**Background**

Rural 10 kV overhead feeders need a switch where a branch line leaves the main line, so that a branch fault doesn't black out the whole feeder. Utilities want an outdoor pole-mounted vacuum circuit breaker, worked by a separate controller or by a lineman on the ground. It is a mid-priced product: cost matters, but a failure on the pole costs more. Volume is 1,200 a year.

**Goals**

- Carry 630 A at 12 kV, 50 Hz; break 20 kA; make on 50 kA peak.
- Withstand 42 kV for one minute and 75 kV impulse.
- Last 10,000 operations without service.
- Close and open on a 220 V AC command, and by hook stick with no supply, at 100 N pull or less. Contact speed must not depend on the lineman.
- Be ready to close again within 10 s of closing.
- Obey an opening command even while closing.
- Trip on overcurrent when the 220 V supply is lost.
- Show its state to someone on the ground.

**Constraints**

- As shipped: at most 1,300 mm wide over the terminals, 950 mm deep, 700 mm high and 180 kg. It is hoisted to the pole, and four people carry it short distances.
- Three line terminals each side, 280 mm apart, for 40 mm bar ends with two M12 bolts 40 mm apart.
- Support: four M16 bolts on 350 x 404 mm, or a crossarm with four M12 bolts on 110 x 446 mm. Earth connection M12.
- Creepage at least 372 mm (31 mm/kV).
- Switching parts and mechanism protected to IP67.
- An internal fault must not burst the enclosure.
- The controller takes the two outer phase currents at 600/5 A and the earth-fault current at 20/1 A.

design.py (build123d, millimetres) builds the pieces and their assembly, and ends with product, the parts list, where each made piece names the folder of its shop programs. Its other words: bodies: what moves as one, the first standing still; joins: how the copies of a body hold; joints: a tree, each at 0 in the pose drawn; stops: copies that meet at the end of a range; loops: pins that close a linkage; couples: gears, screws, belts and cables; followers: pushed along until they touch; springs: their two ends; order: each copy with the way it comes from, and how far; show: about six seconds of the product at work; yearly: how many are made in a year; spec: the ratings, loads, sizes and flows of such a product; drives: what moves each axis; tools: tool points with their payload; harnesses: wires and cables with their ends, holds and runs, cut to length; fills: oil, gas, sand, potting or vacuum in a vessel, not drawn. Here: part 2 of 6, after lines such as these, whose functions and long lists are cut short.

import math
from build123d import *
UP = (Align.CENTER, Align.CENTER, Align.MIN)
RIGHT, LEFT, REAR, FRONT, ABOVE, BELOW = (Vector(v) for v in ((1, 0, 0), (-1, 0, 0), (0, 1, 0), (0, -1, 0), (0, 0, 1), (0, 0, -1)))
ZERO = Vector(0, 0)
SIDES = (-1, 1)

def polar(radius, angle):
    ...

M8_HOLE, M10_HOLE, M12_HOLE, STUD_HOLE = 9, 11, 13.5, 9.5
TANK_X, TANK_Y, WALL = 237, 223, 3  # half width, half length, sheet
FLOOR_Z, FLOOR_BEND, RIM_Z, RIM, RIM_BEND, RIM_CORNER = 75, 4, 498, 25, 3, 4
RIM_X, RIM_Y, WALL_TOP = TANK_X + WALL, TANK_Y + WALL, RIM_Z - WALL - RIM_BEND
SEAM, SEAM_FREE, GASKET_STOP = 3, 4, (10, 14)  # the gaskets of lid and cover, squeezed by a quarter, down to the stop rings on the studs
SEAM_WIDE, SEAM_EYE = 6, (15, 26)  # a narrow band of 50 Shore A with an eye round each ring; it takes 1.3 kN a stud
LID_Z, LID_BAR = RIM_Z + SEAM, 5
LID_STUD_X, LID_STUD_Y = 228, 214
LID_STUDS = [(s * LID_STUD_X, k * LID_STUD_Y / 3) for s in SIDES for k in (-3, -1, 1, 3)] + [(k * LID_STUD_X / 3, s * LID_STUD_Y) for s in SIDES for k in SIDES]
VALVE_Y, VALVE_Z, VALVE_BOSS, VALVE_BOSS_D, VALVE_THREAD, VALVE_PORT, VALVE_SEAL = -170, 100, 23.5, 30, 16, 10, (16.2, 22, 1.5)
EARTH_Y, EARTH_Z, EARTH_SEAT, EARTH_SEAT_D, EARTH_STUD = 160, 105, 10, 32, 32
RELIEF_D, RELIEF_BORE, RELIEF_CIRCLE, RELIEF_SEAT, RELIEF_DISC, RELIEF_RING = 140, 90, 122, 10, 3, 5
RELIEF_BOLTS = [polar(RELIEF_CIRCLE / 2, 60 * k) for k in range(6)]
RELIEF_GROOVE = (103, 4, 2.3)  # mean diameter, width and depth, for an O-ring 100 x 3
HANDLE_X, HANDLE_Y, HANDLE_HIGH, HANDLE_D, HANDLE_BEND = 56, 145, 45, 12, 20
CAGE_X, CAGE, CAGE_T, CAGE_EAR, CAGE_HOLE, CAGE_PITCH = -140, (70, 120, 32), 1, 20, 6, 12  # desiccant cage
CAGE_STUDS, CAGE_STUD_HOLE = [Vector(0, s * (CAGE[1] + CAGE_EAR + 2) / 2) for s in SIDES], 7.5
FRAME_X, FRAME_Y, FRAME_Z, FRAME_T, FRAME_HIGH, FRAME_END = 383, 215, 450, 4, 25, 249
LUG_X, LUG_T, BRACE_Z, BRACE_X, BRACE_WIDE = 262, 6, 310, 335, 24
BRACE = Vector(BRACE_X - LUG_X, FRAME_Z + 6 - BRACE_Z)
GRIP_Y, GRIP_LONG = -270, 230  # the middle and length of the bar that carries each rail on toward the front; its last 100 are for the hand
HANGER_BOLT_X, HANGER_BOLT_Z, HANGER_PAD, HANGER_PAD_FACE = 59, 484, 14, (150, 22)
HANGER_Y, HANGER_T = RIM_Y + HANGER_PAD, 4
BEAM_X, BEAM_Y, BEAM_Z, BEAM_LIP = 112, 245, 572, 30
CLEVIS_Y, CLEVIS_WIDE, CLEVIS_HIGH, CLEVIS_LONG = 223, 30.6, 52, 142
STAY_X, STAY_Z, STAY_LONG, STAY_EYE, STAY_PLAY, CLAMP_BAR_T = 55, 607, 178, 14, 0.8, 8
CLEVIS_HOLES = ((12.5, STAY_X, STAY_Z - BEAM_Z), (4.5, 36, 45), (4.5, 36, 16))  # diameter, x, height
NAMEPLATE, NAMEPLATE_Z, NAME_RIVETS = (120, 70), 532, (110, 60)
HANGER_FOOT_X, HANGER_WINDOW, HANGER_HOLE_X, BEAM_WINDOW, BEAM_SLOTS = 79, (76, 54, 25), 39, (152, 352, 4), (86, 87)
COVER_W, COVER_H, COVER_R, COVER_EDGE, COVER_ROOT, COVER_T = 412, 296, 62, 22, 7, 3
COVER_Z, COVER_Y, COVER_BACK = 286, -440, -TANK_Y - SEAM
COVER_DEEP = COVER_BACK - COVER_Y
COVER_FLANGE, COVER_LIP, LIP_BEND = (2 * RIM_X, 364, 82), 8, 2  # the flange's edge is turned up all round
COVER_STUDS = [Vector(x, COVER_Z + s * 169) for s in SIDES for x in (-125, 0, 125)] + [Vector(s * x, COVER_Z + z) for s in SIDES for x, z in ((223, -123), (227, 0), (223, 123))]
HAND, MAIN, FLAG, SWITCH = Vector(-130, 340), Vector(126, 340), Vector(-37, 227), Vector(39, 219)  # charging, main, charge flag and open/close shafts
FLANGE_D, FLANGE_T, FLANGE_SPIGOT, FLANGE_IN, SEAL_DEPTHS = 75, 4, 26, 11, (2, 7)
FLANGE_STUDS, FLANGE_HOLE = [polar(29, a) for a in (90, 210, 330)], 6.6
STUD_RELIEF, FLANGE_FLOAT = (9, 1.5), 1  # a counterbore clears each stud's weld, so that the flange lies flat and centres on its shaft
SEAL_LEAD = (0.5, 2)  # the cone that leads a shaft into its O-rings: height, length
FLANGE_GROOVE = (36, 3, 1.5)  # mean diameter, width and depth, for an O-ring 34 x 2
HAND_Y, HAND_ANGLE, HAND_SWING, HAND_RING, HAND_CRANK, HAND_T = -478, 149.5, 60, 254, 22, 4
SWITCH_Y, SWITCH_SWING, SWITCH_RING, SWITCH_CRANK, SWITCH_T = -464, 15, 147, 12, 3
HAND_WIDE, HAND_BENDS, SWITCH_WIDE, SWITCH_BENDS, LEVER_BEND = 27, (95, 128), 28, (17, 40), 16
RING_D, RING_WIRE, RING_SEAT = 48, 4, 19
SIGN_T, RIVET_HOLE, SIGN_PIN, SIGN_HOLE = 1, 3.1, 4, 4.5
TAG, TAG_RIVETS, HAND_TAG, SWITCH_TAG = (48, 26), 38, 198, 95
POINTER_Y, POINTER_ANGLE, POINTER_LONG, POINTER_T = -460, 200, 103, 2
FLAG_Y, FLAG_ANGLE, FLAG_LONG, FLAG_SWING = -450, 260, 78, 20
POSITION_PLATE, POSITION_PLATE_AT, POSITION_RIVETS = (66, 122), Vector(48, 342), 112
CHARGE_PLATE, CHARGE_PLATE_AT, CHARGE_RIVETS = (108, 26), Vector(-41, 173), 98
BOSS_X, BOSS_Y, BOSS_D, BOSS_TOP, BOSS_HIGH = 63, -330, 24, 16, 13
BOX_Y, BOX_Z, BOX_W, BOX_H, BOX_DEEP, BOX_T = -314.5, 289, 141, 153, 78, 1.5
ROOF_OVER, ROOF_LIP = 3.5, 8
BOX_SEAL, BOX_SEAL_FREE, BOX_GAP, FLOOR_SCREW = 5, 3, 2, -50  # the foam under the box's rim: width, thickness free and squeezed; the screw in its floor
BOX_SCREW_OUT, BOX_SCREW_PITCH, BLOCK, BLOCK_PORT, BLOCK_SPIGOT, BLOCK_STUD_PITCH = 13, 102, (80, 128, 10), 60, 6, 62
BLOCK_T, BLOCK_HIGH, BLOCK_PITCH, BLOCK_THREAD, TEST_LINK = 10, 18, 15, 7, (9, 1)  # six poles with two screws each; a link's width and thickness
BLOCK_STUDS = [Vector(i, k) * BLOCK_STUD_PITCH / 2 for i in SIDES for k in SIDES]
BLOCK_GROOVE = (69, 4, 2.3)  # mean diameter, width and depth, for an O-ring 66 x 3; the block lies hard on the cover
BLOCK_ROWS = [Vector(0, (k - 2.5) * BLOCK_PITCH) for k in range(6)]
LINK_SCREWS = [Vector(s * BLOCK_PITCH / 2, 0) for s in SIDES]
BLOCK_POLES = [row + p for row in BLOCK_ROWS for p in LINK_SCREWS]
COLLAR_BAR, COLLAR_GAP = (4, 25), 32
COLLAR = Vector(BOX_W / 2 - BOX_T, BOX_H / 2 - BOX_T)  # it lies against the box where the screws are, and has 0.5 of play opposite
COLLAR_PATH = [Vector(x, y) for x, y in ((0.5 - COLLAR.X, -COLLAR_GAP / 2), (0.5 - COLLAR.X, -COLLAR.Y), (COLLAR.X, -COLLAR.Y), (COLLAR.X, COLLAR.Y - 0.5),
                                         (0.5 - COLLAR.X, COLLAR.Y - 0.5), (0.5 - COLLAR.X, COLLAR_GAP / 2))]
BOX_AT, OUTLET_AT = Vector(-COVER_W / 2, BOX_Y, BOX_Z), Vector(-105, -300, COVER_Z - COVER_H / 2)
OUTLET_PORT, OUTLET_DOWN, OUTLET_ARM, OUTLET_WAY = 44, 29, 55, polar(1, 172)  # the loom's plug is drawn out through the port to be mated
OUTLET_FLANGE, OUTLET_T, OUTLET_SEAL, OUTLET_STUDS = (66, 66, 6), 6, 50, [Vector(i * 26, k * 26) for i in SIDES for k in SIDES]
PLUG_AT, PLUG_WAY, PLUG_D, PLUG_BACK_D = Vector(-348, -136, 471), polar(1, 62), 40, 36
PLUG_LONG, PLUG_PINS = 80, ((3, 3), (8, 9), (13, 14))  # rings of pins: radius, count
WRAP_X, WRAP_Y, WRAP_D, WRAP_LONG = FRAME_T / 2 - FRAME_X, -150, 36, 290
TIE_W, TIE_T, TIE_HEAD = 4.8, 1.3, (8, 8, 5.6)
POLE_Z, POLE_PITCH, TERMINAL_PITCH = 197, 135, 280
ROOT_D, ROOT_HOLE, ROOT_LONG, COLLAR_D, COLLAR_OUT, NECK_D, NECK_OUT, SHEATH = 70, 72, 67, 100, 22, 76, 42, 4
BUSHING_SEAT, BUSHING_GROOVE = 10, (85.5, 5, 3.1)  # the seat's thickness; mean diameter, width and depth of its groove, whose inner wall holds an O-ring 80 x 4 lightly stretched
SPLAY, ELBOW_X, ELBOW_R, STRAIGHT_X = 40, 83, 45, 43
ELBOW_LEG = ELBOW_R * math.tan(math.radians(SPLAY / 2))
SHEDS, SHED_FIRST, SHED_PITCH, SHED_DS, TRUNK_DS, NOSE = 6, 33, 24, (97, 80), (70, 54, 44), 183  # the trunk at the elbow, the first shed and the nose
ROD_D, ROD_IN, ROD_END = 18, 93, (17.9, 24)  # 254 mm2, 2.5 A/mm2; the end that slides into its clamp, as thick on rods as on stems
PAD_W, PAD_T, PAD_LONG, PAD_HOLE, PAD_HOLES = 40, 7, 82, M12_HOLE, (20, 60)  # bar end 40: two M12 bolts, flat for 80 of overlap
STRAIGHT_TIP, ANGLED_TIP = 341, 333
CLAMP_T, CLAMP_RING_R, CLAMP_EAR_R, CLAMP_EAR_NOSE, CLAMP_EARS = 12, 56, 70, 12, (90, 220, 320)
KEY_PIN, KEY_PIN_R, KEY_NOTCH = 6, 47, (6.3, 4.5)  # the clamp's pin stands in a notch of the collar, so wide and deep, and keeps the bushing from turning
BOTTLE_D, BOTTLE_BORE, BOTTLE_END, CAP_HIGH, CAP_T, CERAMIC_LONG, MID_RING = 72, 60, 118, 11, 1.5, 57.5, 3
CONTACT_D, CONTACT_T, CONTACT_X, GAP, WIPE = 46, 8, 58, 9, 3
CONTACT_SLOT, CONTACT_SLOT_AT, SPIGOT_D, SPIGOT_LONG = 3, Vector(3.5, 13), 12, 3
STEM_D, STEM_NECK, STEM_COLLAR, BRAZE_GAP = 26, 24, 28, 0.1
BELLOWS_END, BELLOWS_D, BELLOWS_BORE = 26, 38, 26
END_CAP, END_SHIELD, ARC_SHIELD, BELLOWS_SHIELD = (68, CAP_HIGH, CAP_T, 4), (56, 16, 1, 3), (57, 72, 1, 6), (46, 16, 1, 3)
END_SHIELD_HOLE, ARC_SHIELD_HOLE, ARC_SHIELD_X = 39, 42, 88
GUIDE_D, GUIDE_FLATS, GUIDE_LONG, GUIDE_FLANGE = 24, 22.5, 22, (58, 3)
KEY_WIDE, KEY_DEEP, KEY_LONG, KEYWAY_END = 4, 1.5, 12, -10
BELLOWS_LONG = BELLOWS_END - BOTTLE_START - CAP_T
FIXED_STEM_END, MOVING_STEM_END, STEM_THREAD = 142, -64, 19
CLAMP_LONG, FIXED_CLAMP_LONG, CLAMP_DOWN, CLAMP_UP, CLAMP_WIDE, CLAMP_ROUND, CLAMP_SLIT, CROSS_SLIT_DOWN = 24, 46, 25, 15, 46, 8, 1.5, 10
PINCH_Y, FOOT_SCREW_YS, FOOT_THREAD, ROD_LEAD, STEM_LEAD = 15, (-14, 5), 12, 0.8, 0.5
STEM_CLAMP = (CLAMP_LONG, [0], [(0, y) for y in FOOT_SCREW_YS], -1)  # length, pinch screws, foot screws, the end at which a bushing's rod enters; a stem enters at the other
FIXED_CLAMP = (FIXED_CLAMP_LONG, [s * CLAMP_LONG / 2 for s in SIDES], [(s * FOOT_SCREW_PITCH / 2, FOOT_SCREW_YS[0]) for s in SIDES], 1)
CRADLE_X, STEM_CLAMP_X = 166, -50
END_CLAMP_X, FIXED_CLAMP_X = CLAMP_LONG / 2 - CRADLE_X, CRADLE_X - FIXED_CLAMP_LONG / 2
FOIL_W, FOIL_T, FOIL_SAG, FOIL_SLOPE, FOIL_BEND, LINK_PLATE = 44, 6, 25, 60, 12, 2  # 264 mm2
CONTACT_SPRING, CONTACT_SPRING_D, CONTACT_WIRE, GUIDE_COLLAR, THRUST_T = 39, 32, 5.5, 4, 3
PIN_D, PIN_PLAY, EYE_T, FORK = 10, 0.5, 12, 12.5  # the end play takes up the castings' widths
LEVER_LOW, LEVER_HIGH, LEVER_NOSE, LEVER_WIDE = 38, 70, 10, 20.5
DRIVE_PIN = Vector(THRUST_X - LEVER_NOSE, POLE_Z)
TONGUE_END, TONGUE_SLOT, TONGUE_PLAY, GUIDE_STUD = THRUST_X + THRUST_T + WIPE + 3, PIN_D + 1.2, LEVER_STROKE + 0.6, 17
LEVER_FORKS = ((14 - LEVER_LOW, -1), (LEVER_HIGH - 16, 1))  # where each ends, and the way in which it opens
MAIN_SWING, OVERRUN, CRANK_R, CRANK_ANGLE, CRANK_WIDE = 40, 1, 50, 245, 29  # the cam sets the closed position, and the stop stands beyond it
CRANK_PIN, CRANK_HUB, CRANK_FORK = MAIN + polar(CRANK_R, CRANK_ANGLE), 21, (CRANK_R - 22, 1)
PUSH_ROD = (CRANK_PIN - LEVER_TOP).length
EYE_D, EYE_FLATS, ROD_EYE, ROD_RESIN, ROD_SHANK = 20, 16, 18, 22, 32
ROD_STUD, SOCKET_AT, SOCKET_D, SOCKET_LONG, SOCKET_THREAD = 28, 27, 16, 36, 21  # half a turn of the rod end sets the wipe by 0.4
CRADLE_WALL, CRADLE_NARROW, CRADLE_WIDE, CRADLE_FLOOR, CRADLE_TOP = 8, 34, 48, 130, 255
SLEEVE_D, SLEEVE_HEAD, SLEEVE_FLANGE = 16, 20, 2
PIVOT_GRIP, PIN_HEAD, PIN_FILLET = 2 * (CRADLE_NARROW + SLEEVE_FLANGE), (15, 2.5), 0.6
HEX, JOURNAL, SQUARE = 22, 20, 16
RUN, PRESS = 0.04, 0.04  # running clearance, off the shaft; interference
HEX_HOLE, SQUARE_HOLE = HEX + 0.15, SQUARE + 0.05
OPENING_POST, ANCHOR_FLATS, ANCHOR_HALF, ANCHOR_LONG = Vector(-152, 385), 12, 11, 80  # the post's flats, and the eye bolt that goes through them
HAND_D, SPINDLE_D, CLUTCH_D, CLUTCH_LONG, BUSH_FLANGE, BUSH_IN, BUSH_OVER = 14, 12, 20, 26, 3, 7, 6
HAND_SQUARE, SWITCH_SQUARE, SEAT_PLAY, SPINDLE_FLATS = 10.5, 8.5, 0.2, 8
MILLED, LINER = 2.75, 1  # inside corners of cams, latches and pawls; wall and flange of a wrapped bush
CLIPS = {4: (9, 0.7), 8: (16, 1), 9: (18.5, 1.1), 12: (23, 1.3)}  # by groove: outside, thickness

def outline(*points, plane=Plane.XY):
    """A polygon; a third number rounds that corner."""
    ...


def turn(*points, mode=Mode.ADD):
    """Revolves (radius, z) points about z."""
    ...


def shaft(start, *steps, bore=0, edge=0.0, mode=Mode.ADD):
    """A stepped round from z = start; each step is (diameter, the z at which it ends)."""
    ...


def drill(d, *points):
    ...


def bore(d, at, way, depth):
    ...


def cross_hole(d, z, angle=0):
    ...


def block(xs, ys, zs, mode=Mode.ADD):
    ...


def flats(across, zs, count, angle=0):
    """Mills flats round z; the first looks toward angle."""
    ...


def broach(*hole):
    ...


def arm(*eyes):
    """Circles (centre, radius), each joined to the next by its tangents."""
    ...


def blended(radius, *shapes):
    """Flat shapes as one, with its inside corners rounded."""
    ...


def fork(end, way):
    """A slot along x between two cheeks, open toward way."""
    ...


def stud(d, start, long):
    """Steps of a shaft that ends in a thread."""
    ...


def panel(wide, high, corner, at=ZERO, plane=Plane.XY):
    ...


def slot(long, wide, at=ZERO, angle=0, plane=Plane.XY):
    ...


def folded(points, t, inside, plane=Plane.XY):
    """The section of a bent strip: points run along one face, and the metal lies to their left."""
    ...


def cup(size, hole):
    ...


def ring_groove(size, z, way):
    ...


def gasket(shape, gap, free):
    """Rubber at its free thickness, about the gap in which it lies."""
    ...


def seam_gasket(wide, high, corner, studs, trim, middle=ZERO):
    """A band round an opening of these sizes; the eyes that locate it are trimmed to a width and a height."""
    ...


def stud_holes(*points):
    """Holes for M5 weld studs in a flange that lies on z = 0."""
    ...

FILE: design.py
def make_filling_valve():
    with BuildPart() as part:
        hexagon(24, 8)
        shaft(-12, (VALVE_THREAD, 0), (18, 14), (26, 40), (12, 48), edge=1)
    return part.part


def make_earth_stud():  # stud M12
    with BuildPart() as part:
        shaft(0, (EARTH_SEAT_D, EARTH_SEAT), *stud(12, EARTH_SEAT, EARTH_STUD), edge=1.2)
    return part.part


def make_lid():
    with BuildPart() as part:
        extrude(panel(2 * RIM_X, 2 * RIM_Y, RIM_CORNER), WALL)
        drill(STUD_HOLE, *LID_STUDS)
        drill(RELIEF_BORE)
    return part.part


def make_lid_side_bar():
    with BuildPart() as part:
        extrude(outline((RIM_X - RIM, -RIM_Y), (RIM_X, -RIM_Y, RIM_CORNER), (RIM_X, RIM_Y, RIM_CORNER), (RIM_X - RIM, RIM_Y)), LID_BAR)
        drill(STUD_HOLE, *LID_STUDS)
    return part.part


def make_lid_end_bar():
    with BuildPart() as part:
        block((RIM - RIM_X, RIM_X - RIM), (RIM_Y - RIM, RIM_Y), (0, LID_BAR))
        drill(STUD_HOLE, *LID_STUDS)
    return part.part


def make_lid_handle():
    with BuildPart() as part:
        with BuildLine(Plane.YZ) as bow:
            FilletPolyline((-HANDLE_Y, 0), (-HANDLE_Y, HANDLE_HIGH), (HANDLE_Y, HANDLE_HIGH), (HANDLE_Y, 0), radius=HANDLE_BEND)
        sweep(slot(0, HANDLE_D, Vector(0, -HANDLE_Y)), bow.wire())
    return part.part


def make_lid_gasket():
    return seam_gasket(2 * LID_STUD_X - SEAM_WIDE, 2 * LID_STUD_Y - SEAM_WIDE, 1, LID_STUDS, (2 * RIM_X - WALL, 2 * RIM_Y - WALL))


def make_gasket_stop():
    return make_washer(*GASKET_STOP, SEAM)


def relief_ring(t, hole):
    shaft(0, (RELIEF_D, t), bore=RELIEF_BORE)
    drill(hole, *RELIEF_BOLTS)


def make_relief_seat():
    with BuildPart() as part:
        relief_ring(RELIEF_SEAT, 6)
        ring_groove(RELIEF_GROOVE, RELIEF_SEAT, -1)
    return part.part


def make_relief_ring():
    with BuildPart() as part:
        relief_ring(RELIEF_RING, 6.6)
    return part.part


def make_desiccant_cage():
    """A perforated tray that hangs under the lid by two ears."""
    w, h, deep, bend = CAGE[0] / 2, CAGE[1] / 2, CAGE[2], 2 * CAGE_T
    with BuildPart() as part:
        extrude(folded([(-h - CAGE_EAR, -CAGE_T), (-h, -CAGE_T), (-h, -deep), (h, -deep), (h, -CAGE_T), (h + CAGE_EAR, -CAGE_T)], CAGE_T, CAGE_T, Plane.YZ), w - bend, both=True)
        extrude(folded([(-w, -deep / 2), (-w, -deep), (w, -deep), (w, -deep / 2)], CAGE_T, CAGE_T, Plane.XZ), h - bend, both=True)
        with Locations((0, 0, -deep)), GridLocations(CAGE_PITCH, CAGE_PITCH, 5, 9):
            Cylinder(CAGE_HOLE / 2, 4 * CAGE_T, mode=Mode.SUBTRACT)
        drill(CAGE_STUD_HOLE, *CAGE_STUDS)
    return part.part


def make_desiccant_bag():
    with BuildPart() as part:
        extrude(panel(CAGE[0] - 2 * CAGE_T, CAGE[1] - 2 * CAGE_T, 10), CAGE_T - CAGE[2])
        fillet(part.edges().filter_by(Plane.XY), 8)
    return part.part


def make_bursting_disc():
    rim = RELIEF_CIRCLE / 2 - 3.1  # the bolts centre it
    with BuildPart() as part:
        turn((0, 9), (20, 8, 60), (43, 0), (rim, 0), (rim, RELIEF_DISC), (42, RELIEF_DISC), (20, 9, 60), (0, 10))
    return part.part


# ==== Carrying frames and hanger

def make_carrying_frame():
    with BuildPart() as part:
        extrude(folded([(FRAME_END, -FRAME_Y), (FRAME_X, -FRAME_Y), (FRAME_X, FRAME_Y), (FRAME_END, FRAME_Y)], FRAME_T, FRAME_T), FRAME_HIGH / 2, both=True)
        bore(M10_HOLE, (LUG_X, -FRAME_Y, 0), REAR, 2 * FRAME_Y)
    return part.part


def make_frame_brace():
    with BuildPart() as part:
        extrude(panel(BRACE.length + BRACE_WIDE / 2, BRACE_WIDE, 2, Vector(BRACE.length / 2 - BRACE_WIDE / 4, 0)), FRAME_T)
        drill(M10_HOLE)
    return part.part


def make_frame_grip():
    """Cover and mechanism hang out in front, so the front two people hold the breaker here, ahead of the frame's corner."""
    with BuildPart() as part:
        extrude(panel(GRIP_LONG, FRAME_HIGH, 12), FRAME_T)
    return part.part


def name_rivets():
    return [Vector(i * NAME_RIVETS[0] / 2, NAMEPLATE_Z + k * NAME_RIVETS[1] / 2) for i in SIDES for k in SIDES]


def make_hanger_end():
    foot, top, inner = HANGER_BOLT_Z - 15, BEAM_Z - HANGER_T, BEAM_X - 2 * HANGER_T
    with BuildPart() as part:
        extrude(outline((-HANGER_FOOT_X, foot, 2), (HANGER_FOOT_X, foot, 2), (inner, top - 8), (inner, top), (-inner, top), (-inner, top - 8)), HANGER_T)
        extrude(panel(*HANGER_WINDOW, Vector(0, NAMEPLATE_Z)), HANGER_T, mode=Mode.SUBTRACT)
        drill(M12_HOLE, *[(s * HANGER_BOLT_X, HANGER_BOLT_Z) for s in SIDES])
        drill(4, *[(s * HANGER_HOLE_X, foot + 7) for s in SIDES])
        drill(RIVET_HOLE, *name_rivets())
    return part.part


def make_hanger_beam():
    with BuildPart() as part:
        extrude(folded([(BEAM_X, -BEAM_LIP), (BEAM_X, 0), (-BEAM_X, 0), (-BEAM_X, -BEAM_LIP)], HANGER_T, HANGER_T, Plane.XZ), BEAM_Y, both=True)
        extrude(panel(*BEAM_WINDOW), -HANGER_T, mode=Mode.SUBTRACT)
        for at in [Vector(i * BEAM_SLOTS[0], k * BEAM_SLOTS[1]) for i in SIDES for k in SIDES]:  # for a voltage transformer
            extrude(slot(12, 9, at), -HANGER_T, mode=Mode.SUBTRACT)
    return part.part


def clevis_form(inset=0):
    """The solid form of the clevis's outside, or inset by its sheet of its inside."""
    half, r = CLEVIS_WIDE / 2 - inset, 2 * HANGER_T - inset
    with BuildPart() as part:
        extrude(outline((-half, CLEVIS_HIGH), (-half, inset, r), (half, inset, r), (half, CLEVIS_HIGH), plane=Plane.YZ), CLEVIS_LONG, both=True)
    return part.part


def make_stay_clevis():
    half = CLEVIS_WIDE / 2
    with BuildPart() as part:
        extrude(folded([(-half, CLEVIS_HIGH), (-half, 0), (half, 0), (half, CLEVIS_HIGH)], HANGER_T, HANGER_T, Plane.YZ), CLEVIS_LONG / 2, both=True)
        fillet(part.edges().filter_by(Axis.Y).group_by(Axis.Z)[-1], 14)
        for s in SIDES:
            for d, x, z in CLEVIS_HOLES:
                bore(d, (s * x, -half, z), REAR, CLEVIS_WIDE)
    return part.part


def eye_bolt(d, long, eye, wide):  # DIN 444
    with BuildPart() as part:
        shaft(0, (d, long), edge=1)
        Cylinder(eye / 2, wide, rotation=(90, 0, 0))
        cross_hole(d + 0.1, 0, 90)
    return part.part


def make_stay():
    return eye_bolt(12, STAY_LONG, 25, STAY_EYE)


def make_spring_anchor():
    return eye_bolt(10, ANCHOR_LONG, EYE_D, EYE_T)


def make_stay_spacer():
    with BuildPart() as part:
        shaft(0, (24, HANGER_T), bore=12.5)
    return part.part


def make_clamp_bar():
    with BuildPart() as part:
        extrude(panel(2 * STAY_X + 40, 50, 3, Vector(STAY_X, 0)), CLAMP_BAR_T)
        drill(13)
        extrude(slot(54, 14, Vector(2 * STAY_X, 20), 90), CLAMP_BAR_T, mode=Mode.SUBTRACT)  # the second stay swings in here
    return part.part


def sign(size, *rivets, hole=RIVET_HOLE):
    with BuildPart() as part:
        extrude(panel(*size, 1.5), SIGN_T)
        drill(hole, *rivets)
    return part.part


def make_nameplate():
    return sign(NAMEPLATE, *[p - Vector(0, NAMEPLATE_Z) for p in name_rivets()])


def make_rail_wrap():
    with BuildPart() as part:
        Cylinder(WRAP_D / 2, WRAP_LONG, align=UP)
        block((-FRAME_T / 2, FRAME_T / 2), (-FRAME_HIGH / 2, WRAP_D), (0, WRAP_LONG), Mode.SUBTRACT)
    return part.part


# ==== Mechanism cover, levers and pointers

def cover_form(inset=0):
    """The solid form of the cover's outside, or inset by its sheet of its inside."""
    middle, (wide, high, corner) = Vector(0, COVER_Z), COVER_FLANGE

    def flange(over, z):
        return panel(wide + 2 * over, high + 2 * over, corner + over, middle, Plane.XY.offset(z))

    with BuildPart() as part:
        extrude(flange(COVER_T, -inset), COVER_LIP + inset)
        extrude(flange(inset - COVER_T, COVER_T - inset), COVER_LIP, mode=Mode.SUBTRACT)
        extrude(panel(COVER_W - 2 * inset, COVER_H - 2 * inset, COVER_R - inset, middle), COVER_DEEP - inset)
        fillet(part.edges().group_by(Axis.Z)[-1], COVER_EDGE - inset)
        fillet(part.faces().filter_by(Plane.XY).sort_by(Axis.Z)[1].inner_wires()[0].edges(), COVER_ROOT + inset)
        fillet(part.faces().filter_by(Plane.XY).sort_by(Axis.Z)[1].outer_wire().edges(), LIP_BEND + inset)
    return part.part


def cover_holes():
    """Diameter, place on the outside, and the way in."""
    face = ABOVE * COVER_DEEP
    return [*[(STUD_HOLE, p + ABOVE * COVER_T, BELOW) for p in COVER_STUDS], *[(FLANGE_SPIGOT + 2 * FLANGE_FLOAT, p + face, BELOW) for p in (HAND, MAIN, FLAG, SWITCH)],
            (OUTLET_PORT, Vector(OUTLET_AT.X, OUTLET_AT.Z, COVER_BACK - OUTLET_AT.Y), REAR),
            (BLOCK_PORT, Vector(-COVER_W / 2, BOX_Z, COVER_BACK - BOX_Y), RIGHT)]  # behind the terminal block


def make_mechanism_cover():
    outside, inside = cover_form(), cover_form(COVER_T)
    with BuildPart() as part:
        add(outside)
        add(inside, mode=Mode.SUBTRACT)
        for d, at, way in cover_holes():
            bore(d, at, way, COVER_T)
    return part.part


def make_cover_gasket():
    """Its band lies where the flange's flat begins, so that the cover's wall backs it."""
    out = COVER_ROOT + 0.5
    return seam_gasket(COVER_W + 2 * out, COVER_H + 2 * out, COVER_R + out, COVER_STUDS, (2 * TANK_X, COVER_FLANGE[1] - 2 * COVER_T), Vector(0, COVER_Z))


def make_cover_boss():
    foot, top = BOSS_D / 2, BOSS_TOP / 2
    with BuildPart() as part:
        turn((0, 0), (foot, 0), (foot, 3), (top, 3 + foot - top), (top, BOSS_HIGH - 1), (top - 1, BOSS_HIGH), (0, BOSS_HIGH))
        drill(8)  # M8, for a lifting eye
    return part.part


def shaft_flange(d):
    with BuildPart() as part:
        shaft(-FLANGE_IN, (FLANGE_SPIGOT, 0), (FLANGE_D, FLANGE_T), bore=d + 0.2, edge=0.8)
        for z in SEAL_DEPTHS:  # two O-rings on the shaft
            shaft(-z - 1.35, (d + 3.2, -z + 1.35), mode=Mode.SUBTRACT)
        turn((0, -FLANGE_IN), (d / 2 + 0.6, -FLANGE_IN), (d / 2, 1.5 - FLANGE_IN), (0, 1.5 - FLANGE_IN), mode=Mode.SUBTRACT)  # lead-in
        ring_groove(FLANGE_GROOVE, 0, 1)
        stud_holes(*FLANGE_STUDS)
    return part.part


def make_shaft_flange():
    return shaft_flange(SPINDLE_D)


def make_charging_flange():
    return shaft_flange(HAND_D)


def flatted_hole(d, across):
    with BuildSketch() as sketch:
        Circle(d / 2 + 0.05)
        Rectangle(2 * d, across + 0.1, mode=Mode.INTERSECT)
    return sketch.sketch


def make_charging_lever():
    strip = [(-16, 0), (HAND_BENDS[0], 0), (HAND_BENDS[1], HAND_CRANK), (HAND_RING - RING_SEAT, HAND_CRANK)]
    with BuildPart() as part:
        extrude(folded(strip, HAND_T, LEVER_BEND, Plane.XZ), HAND_WIDE / 2, both=True)
        broach(HAND_SQUARE + SEAT_PLAY, 4)
        drill(RING_D, (HAND_RING, 0))
        drill(RIVET_HOLE, *[(HAND_TAG + s * TAG_RIVETS / 2, 0) for s in SIDES])
    return part.part


def make_switch_lever():
    half = [(SWITCH_BENDS[0], 0), (SWITCH_BENDS[1], SWITCH_CRANK), (SWITCH_RING - RING_SEAT, SWITCH_CRANK)]
    with BuildPart() as part:
        extrude(folded([(-x, z) for x, z in half[::-1]] + half, SWITCH_T, LEVER_BEND, Plane.XZ), SWITCH_WIDE / 2, both=True)
        broach(SWITCH_SQUARE + SEAT_PLAY, 4)
        drill(RING_D, *[(s * SWITCH_RING, 0) for s in SIDES])
        drill(RIVET_HOLE, *[(k * SWITCH_TAG + s * TAG_RIVETS / 2, 0) for k in SIDES for s in SIDES])
    return part.part


def make_pull_ring():
    with BuildPart() as part:
        Torus((RING_D - RING_WIRE) / 2, RING_WIRE / 2)
    return part.part


def make_lever_tag():
    return sign(TAG, *[(s * TAG_RIVETS / 2, 0) for s in SIDES])


def pointer(long):
    with BuildPart() as part:
        extrude(arm((ZERO, 11), (Vector(long - 12, 0), 4)), POINTER_T)
        extrude(outline((long - 15, -10, 0.5), (long, 0, 0.5), (long - 15, 10, 0.5)), POINTER_T)
        extrude(flatted_hole(SPINDLE_D - 2 * SEAL_LEAD[0], SPINDLE_FLATS), POINTER_T, mode=Mode.SUBTRACT)
    return part.part


def make_position_pointer():
    return pointer(POINTER_LONG)


def make_charge_pointer():
    return pointer(FLAG_LONG)


def plate_rivets():
    return [POSITION_PLATE_AT + Vector(0, s * POSITION_RIVETS / 2) for s in SIDES] + [CHARGE_PLATE_AT + Vector(s * CHARGE_RIVETS / 2, 0) for s in SIDES]


def make_position_plate():
    return sign(POSITION_PLATE, *[p - POSITION_PLATE_AT for p in plate_rivets()[:2]], hole=SIGN_HOLE)


def make_charge_plate():
    return sign(CHARGE_PLATE, *[p - CHARGE_PLATE_AT for p in plate_rivets()[2:]], hole=SIGN_HOLE)


def make_terminal_box():
    w, h, bend = BOX_W / 2, BOX_H / 2, 2 * BOX_T
    with BuildPart() as part:
        extrude(folded([(w, BOX_GAP), (w, BOX_DEEP), (-w, BOX_DEEP), (-w, BOX_GAP)], BOX_T, BOX_T, Plane.XZ), h - bend, both=True)
        extrude(folded([(h, BOX_GAP), (h, BOX_DEEP), (-h, BOX_DEEP), (-h, BOX_GAP)], BOX_T, BOX_T, Plane.YZ), w - bend, both=True)
        for s in SIDES:  # top and floor lap over the sides
            block((-w, w), (s * h, s * (h - BOX_T)), (BOX_GAP, BOX_DEEP - bend - 1))
            block((s * w, s * (w - BOX_T)), (BOX_T + 0.2 - h, h - BOX_T - 0.2), (BOX_GAP, BOX_DEEP - bend - 1))
        for s in SIDES:
            bore(4.5, (w, s * BOX_SCREW_PITCH / 2, BOX_SCREW_OUT), LEFT, 5)
        bore(4.5, (FLOOR_SCREW, -h, BOX_SCREW_OUT), REAR, 5)
    return part.part


def make_box_gasket():
    inside = panel(2 * COLLAR.X, 2 * COLLAR.Y, 2 * COLLAR_BAR[0])
    return gasket(panel(2 * (COLLAR.X + BOX_SEAL), 2 * (COLLAR.Y + BOX_SEAL), 3) - inside, BOX_GAP, BOX_SEAL_FREE)


def make_box_roof():
    w, out, top, bend = BOX_W / 2 + ROOF_OVER, BOX_DEEP + ROOF_OVER, BOX_H / 2 + BOX_T, 2 * BOX_T
    with BuildPart() as part:
        extrude(folded([(w, top - ROOF_LIP), (w, top), (-w, top), (-w, top - ROOF_LIP)], BOX_T, BOX_T, Plane.XY.offset(BOX_GAP)), out - bend - BOX_GAP)
        extrude(folded([(top, BOX_GAP), (top, out), (top - ROOF_LIP, out)], BOX_T, BOX_T, Plane.YZ), w - bend, both=True)
    return part.part


def make_box_collar():  # a socket reaches the cover's nut through its gap
    t, high = COLLAR_BAR
    with BuildPart() as part:
        extrude(folded(COLLAR_PATH, t, t), high)
        for s in SIDES:
            bore(4, (COLLAR.X, s * BOX_SCREW_PITCH / 2, BOX_SCREW_OUT), LEFT, t)
        bore(4, (FLOOR_SCREW, -COLLAR.Y, BOX_SCREW_OUT), REAR, t)
    return part.part


def make_terminal_block():
    with BuildPart() as part:
        extrude(panel(*BLOCK), BLOCK_T)
        shaft(-BLOCK_SPIGOT, (BLOCK_PORT - 1, 0))
        with Locations(*BLOCK_POLES):
            Cylinder(5, BLOCK_HIGH, align=UP)
        with GridLocations(0, 2 * BLOCK_PITCH, 1, len(BLOCK_ROWS) // 2 + 1):  # barriers between the transformers' pairs of poles
            Box(46, 2, BLOCK_HIGH + 6, align=UP)
        for p in BLOCK_POLES:
            bore(4, p + ABOVE * BLOCK_HIGH, BELOW, BLOCK_THREAD)
        ring_groove(BLOCK_GROOVE, 0, 1)
        stud_holes(*BLOCK_STUDS)
    return part.part


def make_test_link():  # it is parked on one pole; swung over to the next, it shorts that transformer
    wide, t = TEST_LINK
    with BuildPart() as part:
        extrude(arm(*[(p, wide / 2) for p in LINK_SCREWS]), t)
        drill(4.3, *LINK_SCREWS)
    return part.part


def make_cable_outlet():
    with BuildPart() as part:
        extrude(panel(*OUTLET_FLANGE), OUTLET_T)
        stud_holes(*OUTLET_STUDS)
        shaft(-12, (OUTLET_PORT - 4, 0), (OUTLET_PORT, 50), edge=1.5)
        with Locations(Plane((0, 0, OUTLET_DOWN), z_dir=RIGHT)):
            Cylinder(19, OUTLET_ARM, align=UP)
        ring_groove((OUTLET_SEAL + 2, *FLANGE_GROOVE[1:]), 0, 1)
    return part.part


def make_control_plug():
    with BuildPart() as part:
        shaft(0, (PLUG_BACK_D, 14), (30, 20), (37, 34), (34, 46), (PLUG_D, 62), (PLUG_D - 2, 65), (PLUG_D, PLUG_LONG), edge=1.5)
        with Locations((0, 0, PLUG_LONG)), PolarLocations(PLUG_D / 2 + 0.4, 30):  # flutes of the coupling ring
            Cylinder(1, 26, mode=Mode.SUBTRACT)
        for s in SIDES:  # the cable clamp's two saddles and their screws
            block((-25, 25), (s * 1.5, s * 4), (0.5, 7.5))
            with Locations((s * 21.5, 0, 4)):
                Cylinder(1.5, 14, rotation=(90, 0, 0))
                with Locations((0, -5.5, 0)):
                    Cylinder(2.8, 3, rotation=(90, 0, 0))
        bore(33, (0, 0, PLUG_LONG), BELOW, 12)
        for radius, count in PLUG_PINS:
            with Locations((0, 0, PLUG_LONG - 12)), PolarLocations(radius, count):
                Cylinder(0.75, 8, align=UP)
    return part.part


def cable_tie(at, d, on_plug, tail):
    """A strap round the wrapped rail and the plug, which is d across there; the tail stands off uncut."""
    plug, mean = PLUG_AT + PLUG_WAY * at, PLUG_WAY + REAR
    rail = Vector(WRAP_X, plug.Y + (plug.X - WRAP_X) * mean.X / mean.Y, FRAME_Z)
    ends, tops = [], []
    with BuildPart() as part:
        for centre, axis, across, s in ((rail, REAR, WRAP_D, -1), (plug, PLUG_WAY, d, 1)):
            up = (plug - rail).cross(axis).normalized()
            faces = [Face.make_rect(TIE_W, TIE_T, Plane(centre + up * k * (across + TIE_T) / 2, axis, axis.cross(up))) for k in SIDES]
            revolve(faces[1], Axis(centre, axis * s), 180)
            ends.append(faces)
            tops.append(Plane(faces[1].center(), axis, up))
        for pair in zip(*ends):
            loft(pair)
        head = tops[on_plug].offset((TIE_HEAD[2] - TIE_T) / 2 + 0.2)
        with Locations(head):
            Box(*TIE_HEAD)
        with Locations(Plane(head.origin, tail.cross(RIGHT), tail)):
            Box(TIE_W, TIE_T, tail.length, align=UP)
    return part.part


def make_front_cable_tie():
    return cable_tie(10.5, PLUG_BACK_D, False, Vector(-58, -12, 66))


def make_rear_cable_tie():
    return cable_tie(56, PLUG_D, True, Vector(27, 8, 84))


# ==== Bushings, built along x from the tank wall; the angled ones lean toward -y

def along(corner, splay):
    return Plane((corner, 0, 0), x_dir=polar(1, -splay), z_dir=ABOVE)


def sweep_round(plane, *points, mode=Mode.ADD):
    """Revolves (length, radius) points about the plane's x axis."""
    revolve(outline((points[0][0], 0), *points, (points[-1][0], 0), plane=plane), Axis(plane.origin, plane.x_dir), mode=mode)


def elbow(radius, corner, splay, mode=Mode.ADD):
    start = Plane.YZ.offset(corner - ELBOW_LEG)
    if splay:
        revolve(slot(0, 2 * radius, plane=start), Axis((corner - ELBOW_LEG, -ELBOW_R, 0), BELOW), splay, mode=mode)
    else:
        extrude(slot(0, 2 * radius, plane=start), 2 * ELBOW_LEG, mode=mode)


def bent_rod(corner, splay, long, mode=Mode.ADD):
    r, end, step = ROD_D / 2, ROD_END[0] / 2, ROD_END[1] - ROD_IN
    sweep_round(Plane.XY, (-ROD_IN, 1), (0.5 - ROD_IN, end - 1), (1.5 - ROD_IN, end), (step, end), (step + 1, r), (corner - ELBOW_LEG, r), mode=mode)
    elbow(r, corner, splay, mode)
    sweep_round(along(corner, splay), (ELBOW_LEG, r), (long, r), mode=mode)


def trunk(corner, splay, inset, sheds=(), mode=Mode.ADD):
    """The bushing outside its collar, inset from the rubber's skin."""
    neck, wide, root, slim = (d / 2 - inset for d in (NECK_D, *TRUNK_DS))
    sweep_round(Plane.XY, (COLLAR_OUT, neck), (NECK_OUT, neck), (corner - ELBOW_LEG if splay else corner + ELBOW_LEG, wide), mode=mode)
    if splay:
        elbow(wide, corner, splay, mode)
    waist = sheds or [(SHED_FIRST - inset, root)]
    sweep_round(along(corner, splay), (ELBOW_LEG, wide), *waist, (NOSE - inset, slim, 3), mode=mode)


def bushing_core(corner, splay):
    r, (wide, deep) = ROOT_D / 2, KEY_NOTCH
    grooves = [p for x in range(8 - ROOT_LONG, -12, 12) for p in ((x, r), (x + 2, r - 3), (x + 5, r - 3), (x + 7, r))]
    with BuildPart() as part:
        sweep_round(Plane.XY, (-ROOT_LONG, r, 4), *grooves, (BUSHING_SEAT, r, 0.8), (BUSHING_SEAT, COLLAR_D / 2), (COLLAR_OUT, COLLAR_D / 2, 2))
        for s in SIDES:  # above and below, since an angled bushing is fitted either way up
            extrude(slot(2 * KEY_PIN + wide, wide, Vector(0, s * (KEY_PIN_R + KEY_PIN - 1)), 90, Plane.YZ.offset(COLLAR_OUT)), -deep, mode=Mode.SUBTRACT)
        trunk(corner, splay, SHEATH)
        bent_rod(corner, splay, NOSE + 1, Mode.SUBTRACT)
    return part.part


def bushing_sheds(corner, splay):
    _, root, slim = (d / 2 for d in TRUNK_DS)

    def skin(s):
        return slim + (root - slim) * (NOSE - s) / (NOSE - SHED_FIRST)

    sheds = []
    for k in range(SHEDS):
        s, r = SHED_FIRST + k * SHED_PITCH, (SHED_DS[0] + (SHED_DS[1] - SHED_DS[0]) * k / (SHEDS - 1)) / 2
        sheds += [(s - 2.5, skin(s - 2.5), 2), (s - 1.5, r, 1.2), (s + 1.5, r, 1.2), (s + 7, skin(s + 7), 3)]
    with BuildPart() as part:
        trunk(corner, splay, 0, sheds)
        trunk(corner, splay, SHEATH, mode=Mode.SUBTRACT)
        sweep_round(along(corner, splay), (NOSE - 10, ROD_D / 2), (NOSE + 1, ROD_D / 2), mode=Mode.SUBTRACT)
    return part.part


def pad_holes(splay, tip):
    return [Vector(tip - back, POLE_PITCH - TERMINAL_PITCH if splay else 0, PAD_T / 2) for back in PAD_HOLES]

def conductor(corner, splay, tip, drilled=True):
    """A round rod, its end forged to a flat terminal."""
    neck, run = NOSE + 16, 16
    y = pad_holes(splay, tip)[0].Y
    lean = along(corner, splay)
    left, right = (lean.from_local_coords((neck + 4, s * (ROD_D / 2 - 1.5))) for s in (1, -1))
    heel = tip - PAD_LONG
    with BuildPart() as part:
        bent_rod(corner, splay, neck + run)
        side = Plane(lean.origin, x_dir=lean.x_dir, z_dir=-lean.y_dir)
        for s in SIDES:
            extrude(outline((neck - 2, s * (ROD_D / 2 + 0.5)), (neck + run + 2, s * (PAD_T / 2 - 1)), (neck + run + 2, s * ROD_D), plane=side), ROD_D, both=True, mode=Mode.SUBTRACT)
        extrude(outline(right, (heel, y - PAD_W / 2, 15), (tip, y - PAD_W / 2, 3), (tip, y + PAD_W / 2, 3), (heel + 4, y + PAD_W / 2, 15), left), PAD_T / 2, both=True, taper=3)
        if drilled:
            drill(PAD_HOLE, *pad_holes(splay, tip))
    return part.part


def make_straight_conductor():
    return conductor(STRAIGHT_X, 0, STRAIGHT_TIP)


def make_angled_conductor():
    return conductor(ELBOW_X, SPLAY, ANGLED_TIP)


def make_straight_bushing():
    return bushing_core(STRAIGHT_X, 0)


def make_angled_bushing():
    return bushing_core(ELBOW_X, SPLAY)


def make_straight_sheds():
    return bushing_sheds(STRAIGHT_X, 0)


def make_angled_sheds():
    return bushing_sheds(ELBOW_X, SPLAY)


def eared_plate(t):
    for a in CLAMP_EARS:
        extrude(arm((ZERO, CLAMP_RING_R), (polar(CLAMP_EAR_R, a), CLAMP_EAR_NOSE)), t)


def make_bushing_seat():
    """It is seal-welded to the wall and carries the clamp's studs, so that their pull doesn't pass through the sheet. The collar lies hard on it."""
    with BuildPart() as part:
        eared_plate(BUSHING_SEAT)
        drill(ROOT_HOLE)
        ring_groove(BUSHING_GROOVE, BUSHING_SEAT, -1)
    return part.part


def make_bushing_clamp():
    """A horseshoe, which goes on between collar and sheds. Its nuts are drawn to 4 N m, and press the collar on its seat with 7.5 kN."""
    with BuildPart() as part:
        eared_plate(CLAMP_T)
        extrude(slot(NECK_D + 102, NECK_D + 2, Vector(0, -50), 90), CLAMP_T, mode=Mode.SUBTRACT)
        drill(STUD_HOLE, *[polar(CLAMP_EAR_R, a) for a in CLAMP_EARS])
        drill(KEY_PIN - PRESS / 2, (0, KEY_PIN_R))
    return part.part


# ==== Vacuum interrupter, built along z

def make_ceramic_envelope(stock=0):
    with BuildPart() as part:
        shaft(-stock, (BOTTLE_D, CERAMIC_LONG + stock), bore=BOTTLE_BORE, edge=0.8 + stock)
    return part.part


def make_fixed_end_cap():
    return cup(END_CAP, slot(0, STEM_NECK + BRAZE_GAP))


def make_moving_end_cap():
    return cup(END_CAP, flatted_hole(GUIDE_D - 0.15, GUIDE_FLATS - 0.1))  # the guide bush is 0.05 tight in it


def make_shield_ring():
    with BuildPart() as part:
        shaft(0, (BOTTLE_D - 2, MID_RING), bore=ARC_SHIELD[0] + BRAZE_GAP)
    return part.part


def make_arc_shield():
    """The arc's metal vapour condenses on it, not on the ceramic."""
    return cup(ARC_SHIELD, slot(0, ARC_SHIELD_HOLE))


def make_end_shield():
    """It takes the field off the seam between cap and ceramic."""
    return cup(END_SHIELD, slot(0, END_SHIELD_HOLE))


def make_contact(stock=0.0):
    r = CONTACT_D / 2 + stock
    with BuildPart() as part:
        turn((0, -stock), (r, -stock), (r, CONTACT_T + stock, 2.5), (0, CONTACT_T + stock))
        for a in range(0, 360, 90):  # slots drive the arc round the rim
            extrude(slot(24 + CONTACT_SLOT, CONTACT_SLOT, (CONTACT_SLOT_AT + RIGHT * 12).rotate(Axis.Z, a), a), CONTACT_T + 1, both=True, mode=Mode.SUBTRACT)
        if not stock:
            bore(SPIGOT_D + BRAZE_GAP, ZERO, ABOVE, SPIGOT_LONG)
    return part.part


def make_fixed_contact(stock=0.0):
    """The moving contact's mirror image: face to face their petals lie over each other, and the current loops through them."""
    moving = make_contact(stock)
    with BuildPart() as part:
        mirror(moving, Plane.XZ)
    return part.part


def make_fixed_stem():
    """Its neck bears on the fixed clamp's face, which so takes the contact force and the closing blow."""
    back = CONTACT_X + CONTACT_T
    with BuildPart() as part:
        shaft(back - SPIGOT_LONG + BRAZE_GAP, (SPIGOT_D, back), (STEM_D, BOTTLE_END - CAP_T - 3), (STEM_COLLAR, BOTTLE_END - CAP_T), (STEM_NECK, CRADLE_X - FIXED_CLAMP_LONG), (ROD_END[0], FIXED_STEM_END), edge=0.5)
    return part.part


def make_moving_stem():
    back = CONTACT_X - GAP - CONTACT_T
    with BuildPart() as part:
        shaft(MOVING_STEM_END, (ROD_END[0], STEM_CLAMP_X + CLAMP_LONG / 2 + 1), (ROD_D, BELLOWS_END + 1), (STEM_D, back), (SPIGOT_D, back + SPIGOT_LONG - BRAZE_GAP), edge=0.5)
        bore(10, (0, 0, MOVING_STEM_END), ABOVE, STEM_THREAD)
        keyway = Plane.YZ.offset(ROD_D / 2 - KEY_DEEP)  # the guide bush's key keeps the bellows from being twisted
        extrude(slot(2 * (KEYWAY_END - MOVING_STEM_END), KEY_WIDE, Vector(0, MOVING_STEM_END), 90, keyway), KEY_DEEP, mode=Mode.SUBTRACT)
    return part.part


def make_bellows():
    with BuildPart() as part:
        shaft(0, (BELLOWS_D, BELLOWS_LONG), bore=BELLOWS_BORE)
    return part.part


def make_bellows_shield():
    return cup(BELLOWS_SHIELD, slot(0, ROD_D + BRAZE_GAP))


def make_guide_bush():
    d, t = GUIDE_FLANGE
    r, hole = GUIDE_D / 2, ROD_D / 2 + 0.1
    with BuildPart() as part:
        turn((hole, -t), (d / 2, -t), (d / 2, 0), (r, 0), (r, 2), (r - 0.3, GUIDE_LONG), (hole + 0.2, GUIDE_LONG), (hole, 0))
        for s in SIDES:
            flat = s * GUIDE_FLATS / 2
            extrude(outline((flat, 0), (s * d, 0), (s * d, GUIDE_LONG), (flat - s * 0.3, GUIDE_LONG), (flat, 2), plane=Plane.YZ), r, both=True, mode=Mode.SUBTRACT)
        with BuildSketch(Plane.XY.offset(-t)), Locations((hole + 0.6 - KEY_DEEP / 2, 0)):
            Rectangle(KEY_DEEP + 1, KEY_WIDE - 0.2)
        extrude(amount=KEY_LONG, taper=0.6)
    return part.part


# ==== Pole

def clamp(long, pinches, feet, mouth):
    half = CLAMP_WIDE / 2
    with BuildPart() as part:
        extrude(outline((-half, -CLAMP_DOWN, 1), (half, -CLAMP_DOWN, 1), (half, CLAMP_UP, 1), (-half, CLAMP_UP, CLAMP_ROUND), plane=Plane.YZ), long / 2, both=True)
        bore(ROD_D, (-long / 2, 0, 0), RIGHT, long)
        for end, lead in ((mouth, ROD_LEAD), (-mouth, STEM_LEAD)):
            chamfer(part.faces().sort_by(Axis(ZERO, RIGHT * end))[-1].inner_wires()[0].edges(), lead)
        block((-long, long), (0, half), (-CLAMP_SLIT / 2, CLAMP_SLIT / 2), Mode.SUBTRACT)
        if len(pinches) > 1:  # a cross slit gives stem and rod a jaw each
            block((-CLAMP_SLIT / 2, CLAMP_SLIT / 2), (-half, half), (-CROSS_SLIT_DOWN, CLAMP_UP), Mode.SUBTRACT)
        for x in pinches:
            drill(8, (x, PINCH_Y))
            bore(M8_HOLE, (x, PINCH_Y, 0), ABOVE, CLAMP_UP)
        for x, y in feet:
            bore(8, (x, y, -CLAMP_DOWN), ABOVE, FOOT_THREAD)
    return part.part


def make_stem_clamp():
    return clamp(*STEM_CLAMP)


def make_fixed_clamp():
    return clamp(*FIXED_CLAMP)


def make_flexible_link():
    """Sixty copper foils of 0.1 with pressure-welded ends; the loop between the clamps has 22 to spare, for 9 of stroke and 3 of contact wear."""
    a, b, lap = END_CLAMP_X, STEM_CLAMP_X, CLAMP_LONG / 2
    brink = lap + 11
    foot = brink + FOIL_SAG / math.tan(math.radians(FOIL_SLOPE))
    loop = [(b + lap, 0), (b - brink, 0), (b - foot, -FOIL_SAG), (a + foot, -FOIL_SAG), (a + brink, 0), (a - lap, 0)]
    with BuildPart() as part:
        extrude(folded(loop, FOIL_T, FOIL_BEND, Plane.XZ), FOIL_W / 2, both=True)
        drill(M8_HOLE, *[(x, y) for x in (a, b) for y in FOOT_SCREW_YS])
    return part.part


def make_link_plate():
    """It spreads the screws' pull over the soft foils."""
    with BuildPart() as part:
        extrude(panel(CLAMP_LONG, FOIL_W, 3), LINK_PLATE)
        drill(M8_HOLE, *[(0, y) for y in FOOT_SCREW_YS])
    return part.part


def make_spring_guide():
    with BuildPart() as part:
        shaft(DRIVE_PIN.X - 11, (19, MOVING_STEM_END - GUIDE_COLLAR), (CONTACT_SPRING_D, MOVING_STEM_END), *stud(10, MOVING_STEM_END, GUIDE_STUD), edge=1)
        flats(EYE_T, (DRIVE_PIN.X - 12, TONGUE_END), 2, 90)
        # The lever's pin runs on in this slot by the wipe
        extrude(slot(PIN_D + TONGUE_PLAY, TONGUE_SLOT, Vector(0, DRIVE_PIN.X + TONGUE_PLAY / 2), 90, Plane.XZ), 10, both=True, mode=Mode.SUBTRACT)
    return part.part


def make_contact_spring():  # 1000 N as the contacts touch, 1500 N closed
    with BuildPart() as part:
        shaft(0, (CONTACT_SPRING_D, CONTACT_SPRING), bore=CONTACT_SPRING_D - 2 * CONTACT_WIRE)
    return part.part


def make_thrust_washer():
    with BuildPart() as part:
        Cylinder(16, THRUST_T, align=UP)
        extrude(flatted_hole(19.2, EYE_T + 0.2), THRUST_T, mode=Mode.SUBTRACT)
    return part.part


def make_pole_lever(machined=True):
    low, high = Vector(-LEVER_LOW, 0), Vector(LEVER_HIGH, 0)
    with BuildPart() as part:
        extrude(blended(3, arm((low, 6), (low / 2, 6), (ZERO, 12), (high, 9)), slot(0, 2 * LEVER_NOSE, low)), LEVER_WIDE / 2, both=True)
        for end in LEVER_FORKS:
            fork(*end)
        if machined:
            drill(PIN_D, low, high)
            drill(PIN_D + 2 * LINER)
    return part.part


def make_pivot_spacer():
    """It spreads the pivot's load over the cradle's wall and keeps the lever in the middle."""
    with BuildPart() as part:
        shaft(-SLEEVE_FLANGE, (SLEEVE_HEAD, 0), (SLEEVE_D - RUN, CRADLE_NARROW - LEVER_WIDE / 2 - 0.25), bore=PIN_D, edge=0.5)
    return part.part


def eye_shank(start, way):
    """The waisted shank by which an eye is cast into the rod."""
    return [(r, start + way * z) for r, z in ((0, 0), (7, 0), (7, 13), (5, 15), (5, 19), (7, 21), (7, ROD_SHANK - 3), (4, ROD_SHANK), (0, ROD_SHANK))]


def make_rod_eye():
    r = EYE_D / 2
    with BuildPart() as part:
        turn((0, -r), (r - 2, -r), (r, 2 - r), (r, ROD_EYE - 3), *eye_shank(ROD_EYE, 1)[1:])
        flats(EYE_T, (-r, EYE_FLATS), 2, 90)
        cross_hole(PIN_D, 0, 90)
    return part.part


def make_rod_end():
    with BuildPart() as part:
        shaft(-EYE_D / 2, (EYE_D, EYE_FLATS), *stud(10, EYE_FLATS, ROD_STUD), edge=1)
        flats(EYE_T, (-EYE_D / 2, EYE_FLATS), 2, 90)
        cross_hole(PIN_D, 0, 90)
    return part.part


def socket_form(start, way):
    """The waisted outside of the socket that takes the rod end."""
    r, end = SOCKET_D / 2, SOCKET_LONG
    return [(x, start + way * z) for x, z in ((0, 0), (r, 0), (r, end - 13), (r - 2, end - 11), (r - 2, end - 8), (r, end - 6), (r, end - 3), (r - 3, end), (0, end))]


def make_rod_socket():
    with BuildPart() as part:
        turn(*socket_form(SOCKET_AT, 1))
        bore(10, (0, 0, SOCKET_AT), ABOVE, SOCKET_THREAD)
    return part.part


def make_insulating_rod():
    end, core = PUSH_ROD - SOCKET_AT - 3, 13
    ribs = [(r, (ROD_RESIN + end) / 2 + 11 * k + z, 1.5) for k in range(-5, 6) for r, z in ((core, -3.5), (19, -1.5), (19, 1.5), (core, 3.5))]
    with BuildPart() as part:
        turn((0, ROD_RESIN), (core, ROD_RESIN, 2), *ribs, (core, end, 2), (0, end))
        turn(*eye_shank(ROD_EYE, 1), mode=Mode.SUBTRACT)
        turn(*socket_form(PUSH_ROD - SOCKET_AT, -1), mode=Mode.SUBTRACT)
    return part.part


def crank_hub(machined):
    """A cored hole, later broached to the hexagon and tapped for its set screw."""
    drill(HEX - 2)
    if machined:
        broach(HEX_HOLE, 6)
        bore(6, ZERO, LEFT, CRANK_HUB + 1)


def make_shaft_crank(machined=True):
    pin = Vector(CRANK_R, 0)
    with BuildPart() as part:
        extrude(arm((ZERO, CRANK_HUB), (pin, 10)), CRANK_WIDE / 2, both=True)
        fork(*CRANK_FORK)
        crank_hub(machined)
        if machined:
            drill(PIN_D, pin)
    return part.part


def link_pin(grip, stock=0.0):
    d, head, groove = PIN_D - RUN + 2 * stock, PIN_HEAD, grip + PIN_PLAY
    with BuildPart() as part:
        shaft(-head[1], (head[0], 0), (d, groove), (8, groove + CLIPS[8][1] + 0.05), (d, groove + 3), edge=0.5)
        if not stock:  # the fillet lies sunk in the head, which so seats on a sharp-edged hole
            revolve(slot(0, 2 * PIN_FILLET, Vector(PIN_D / 2 + PIN_FILLET + 0.1, 0), plane=Plane.XZ), Axis.Z, mode=Mode.SUBTRACT)
    return part.part


def make_short_pin():
    return link_pin(LEVER_WIDE)


def make_long_pin():
    return link_pin(CRANK_WIDE)


def make_pivot_pin():
    return link_pin(PIVOT_GRIP)
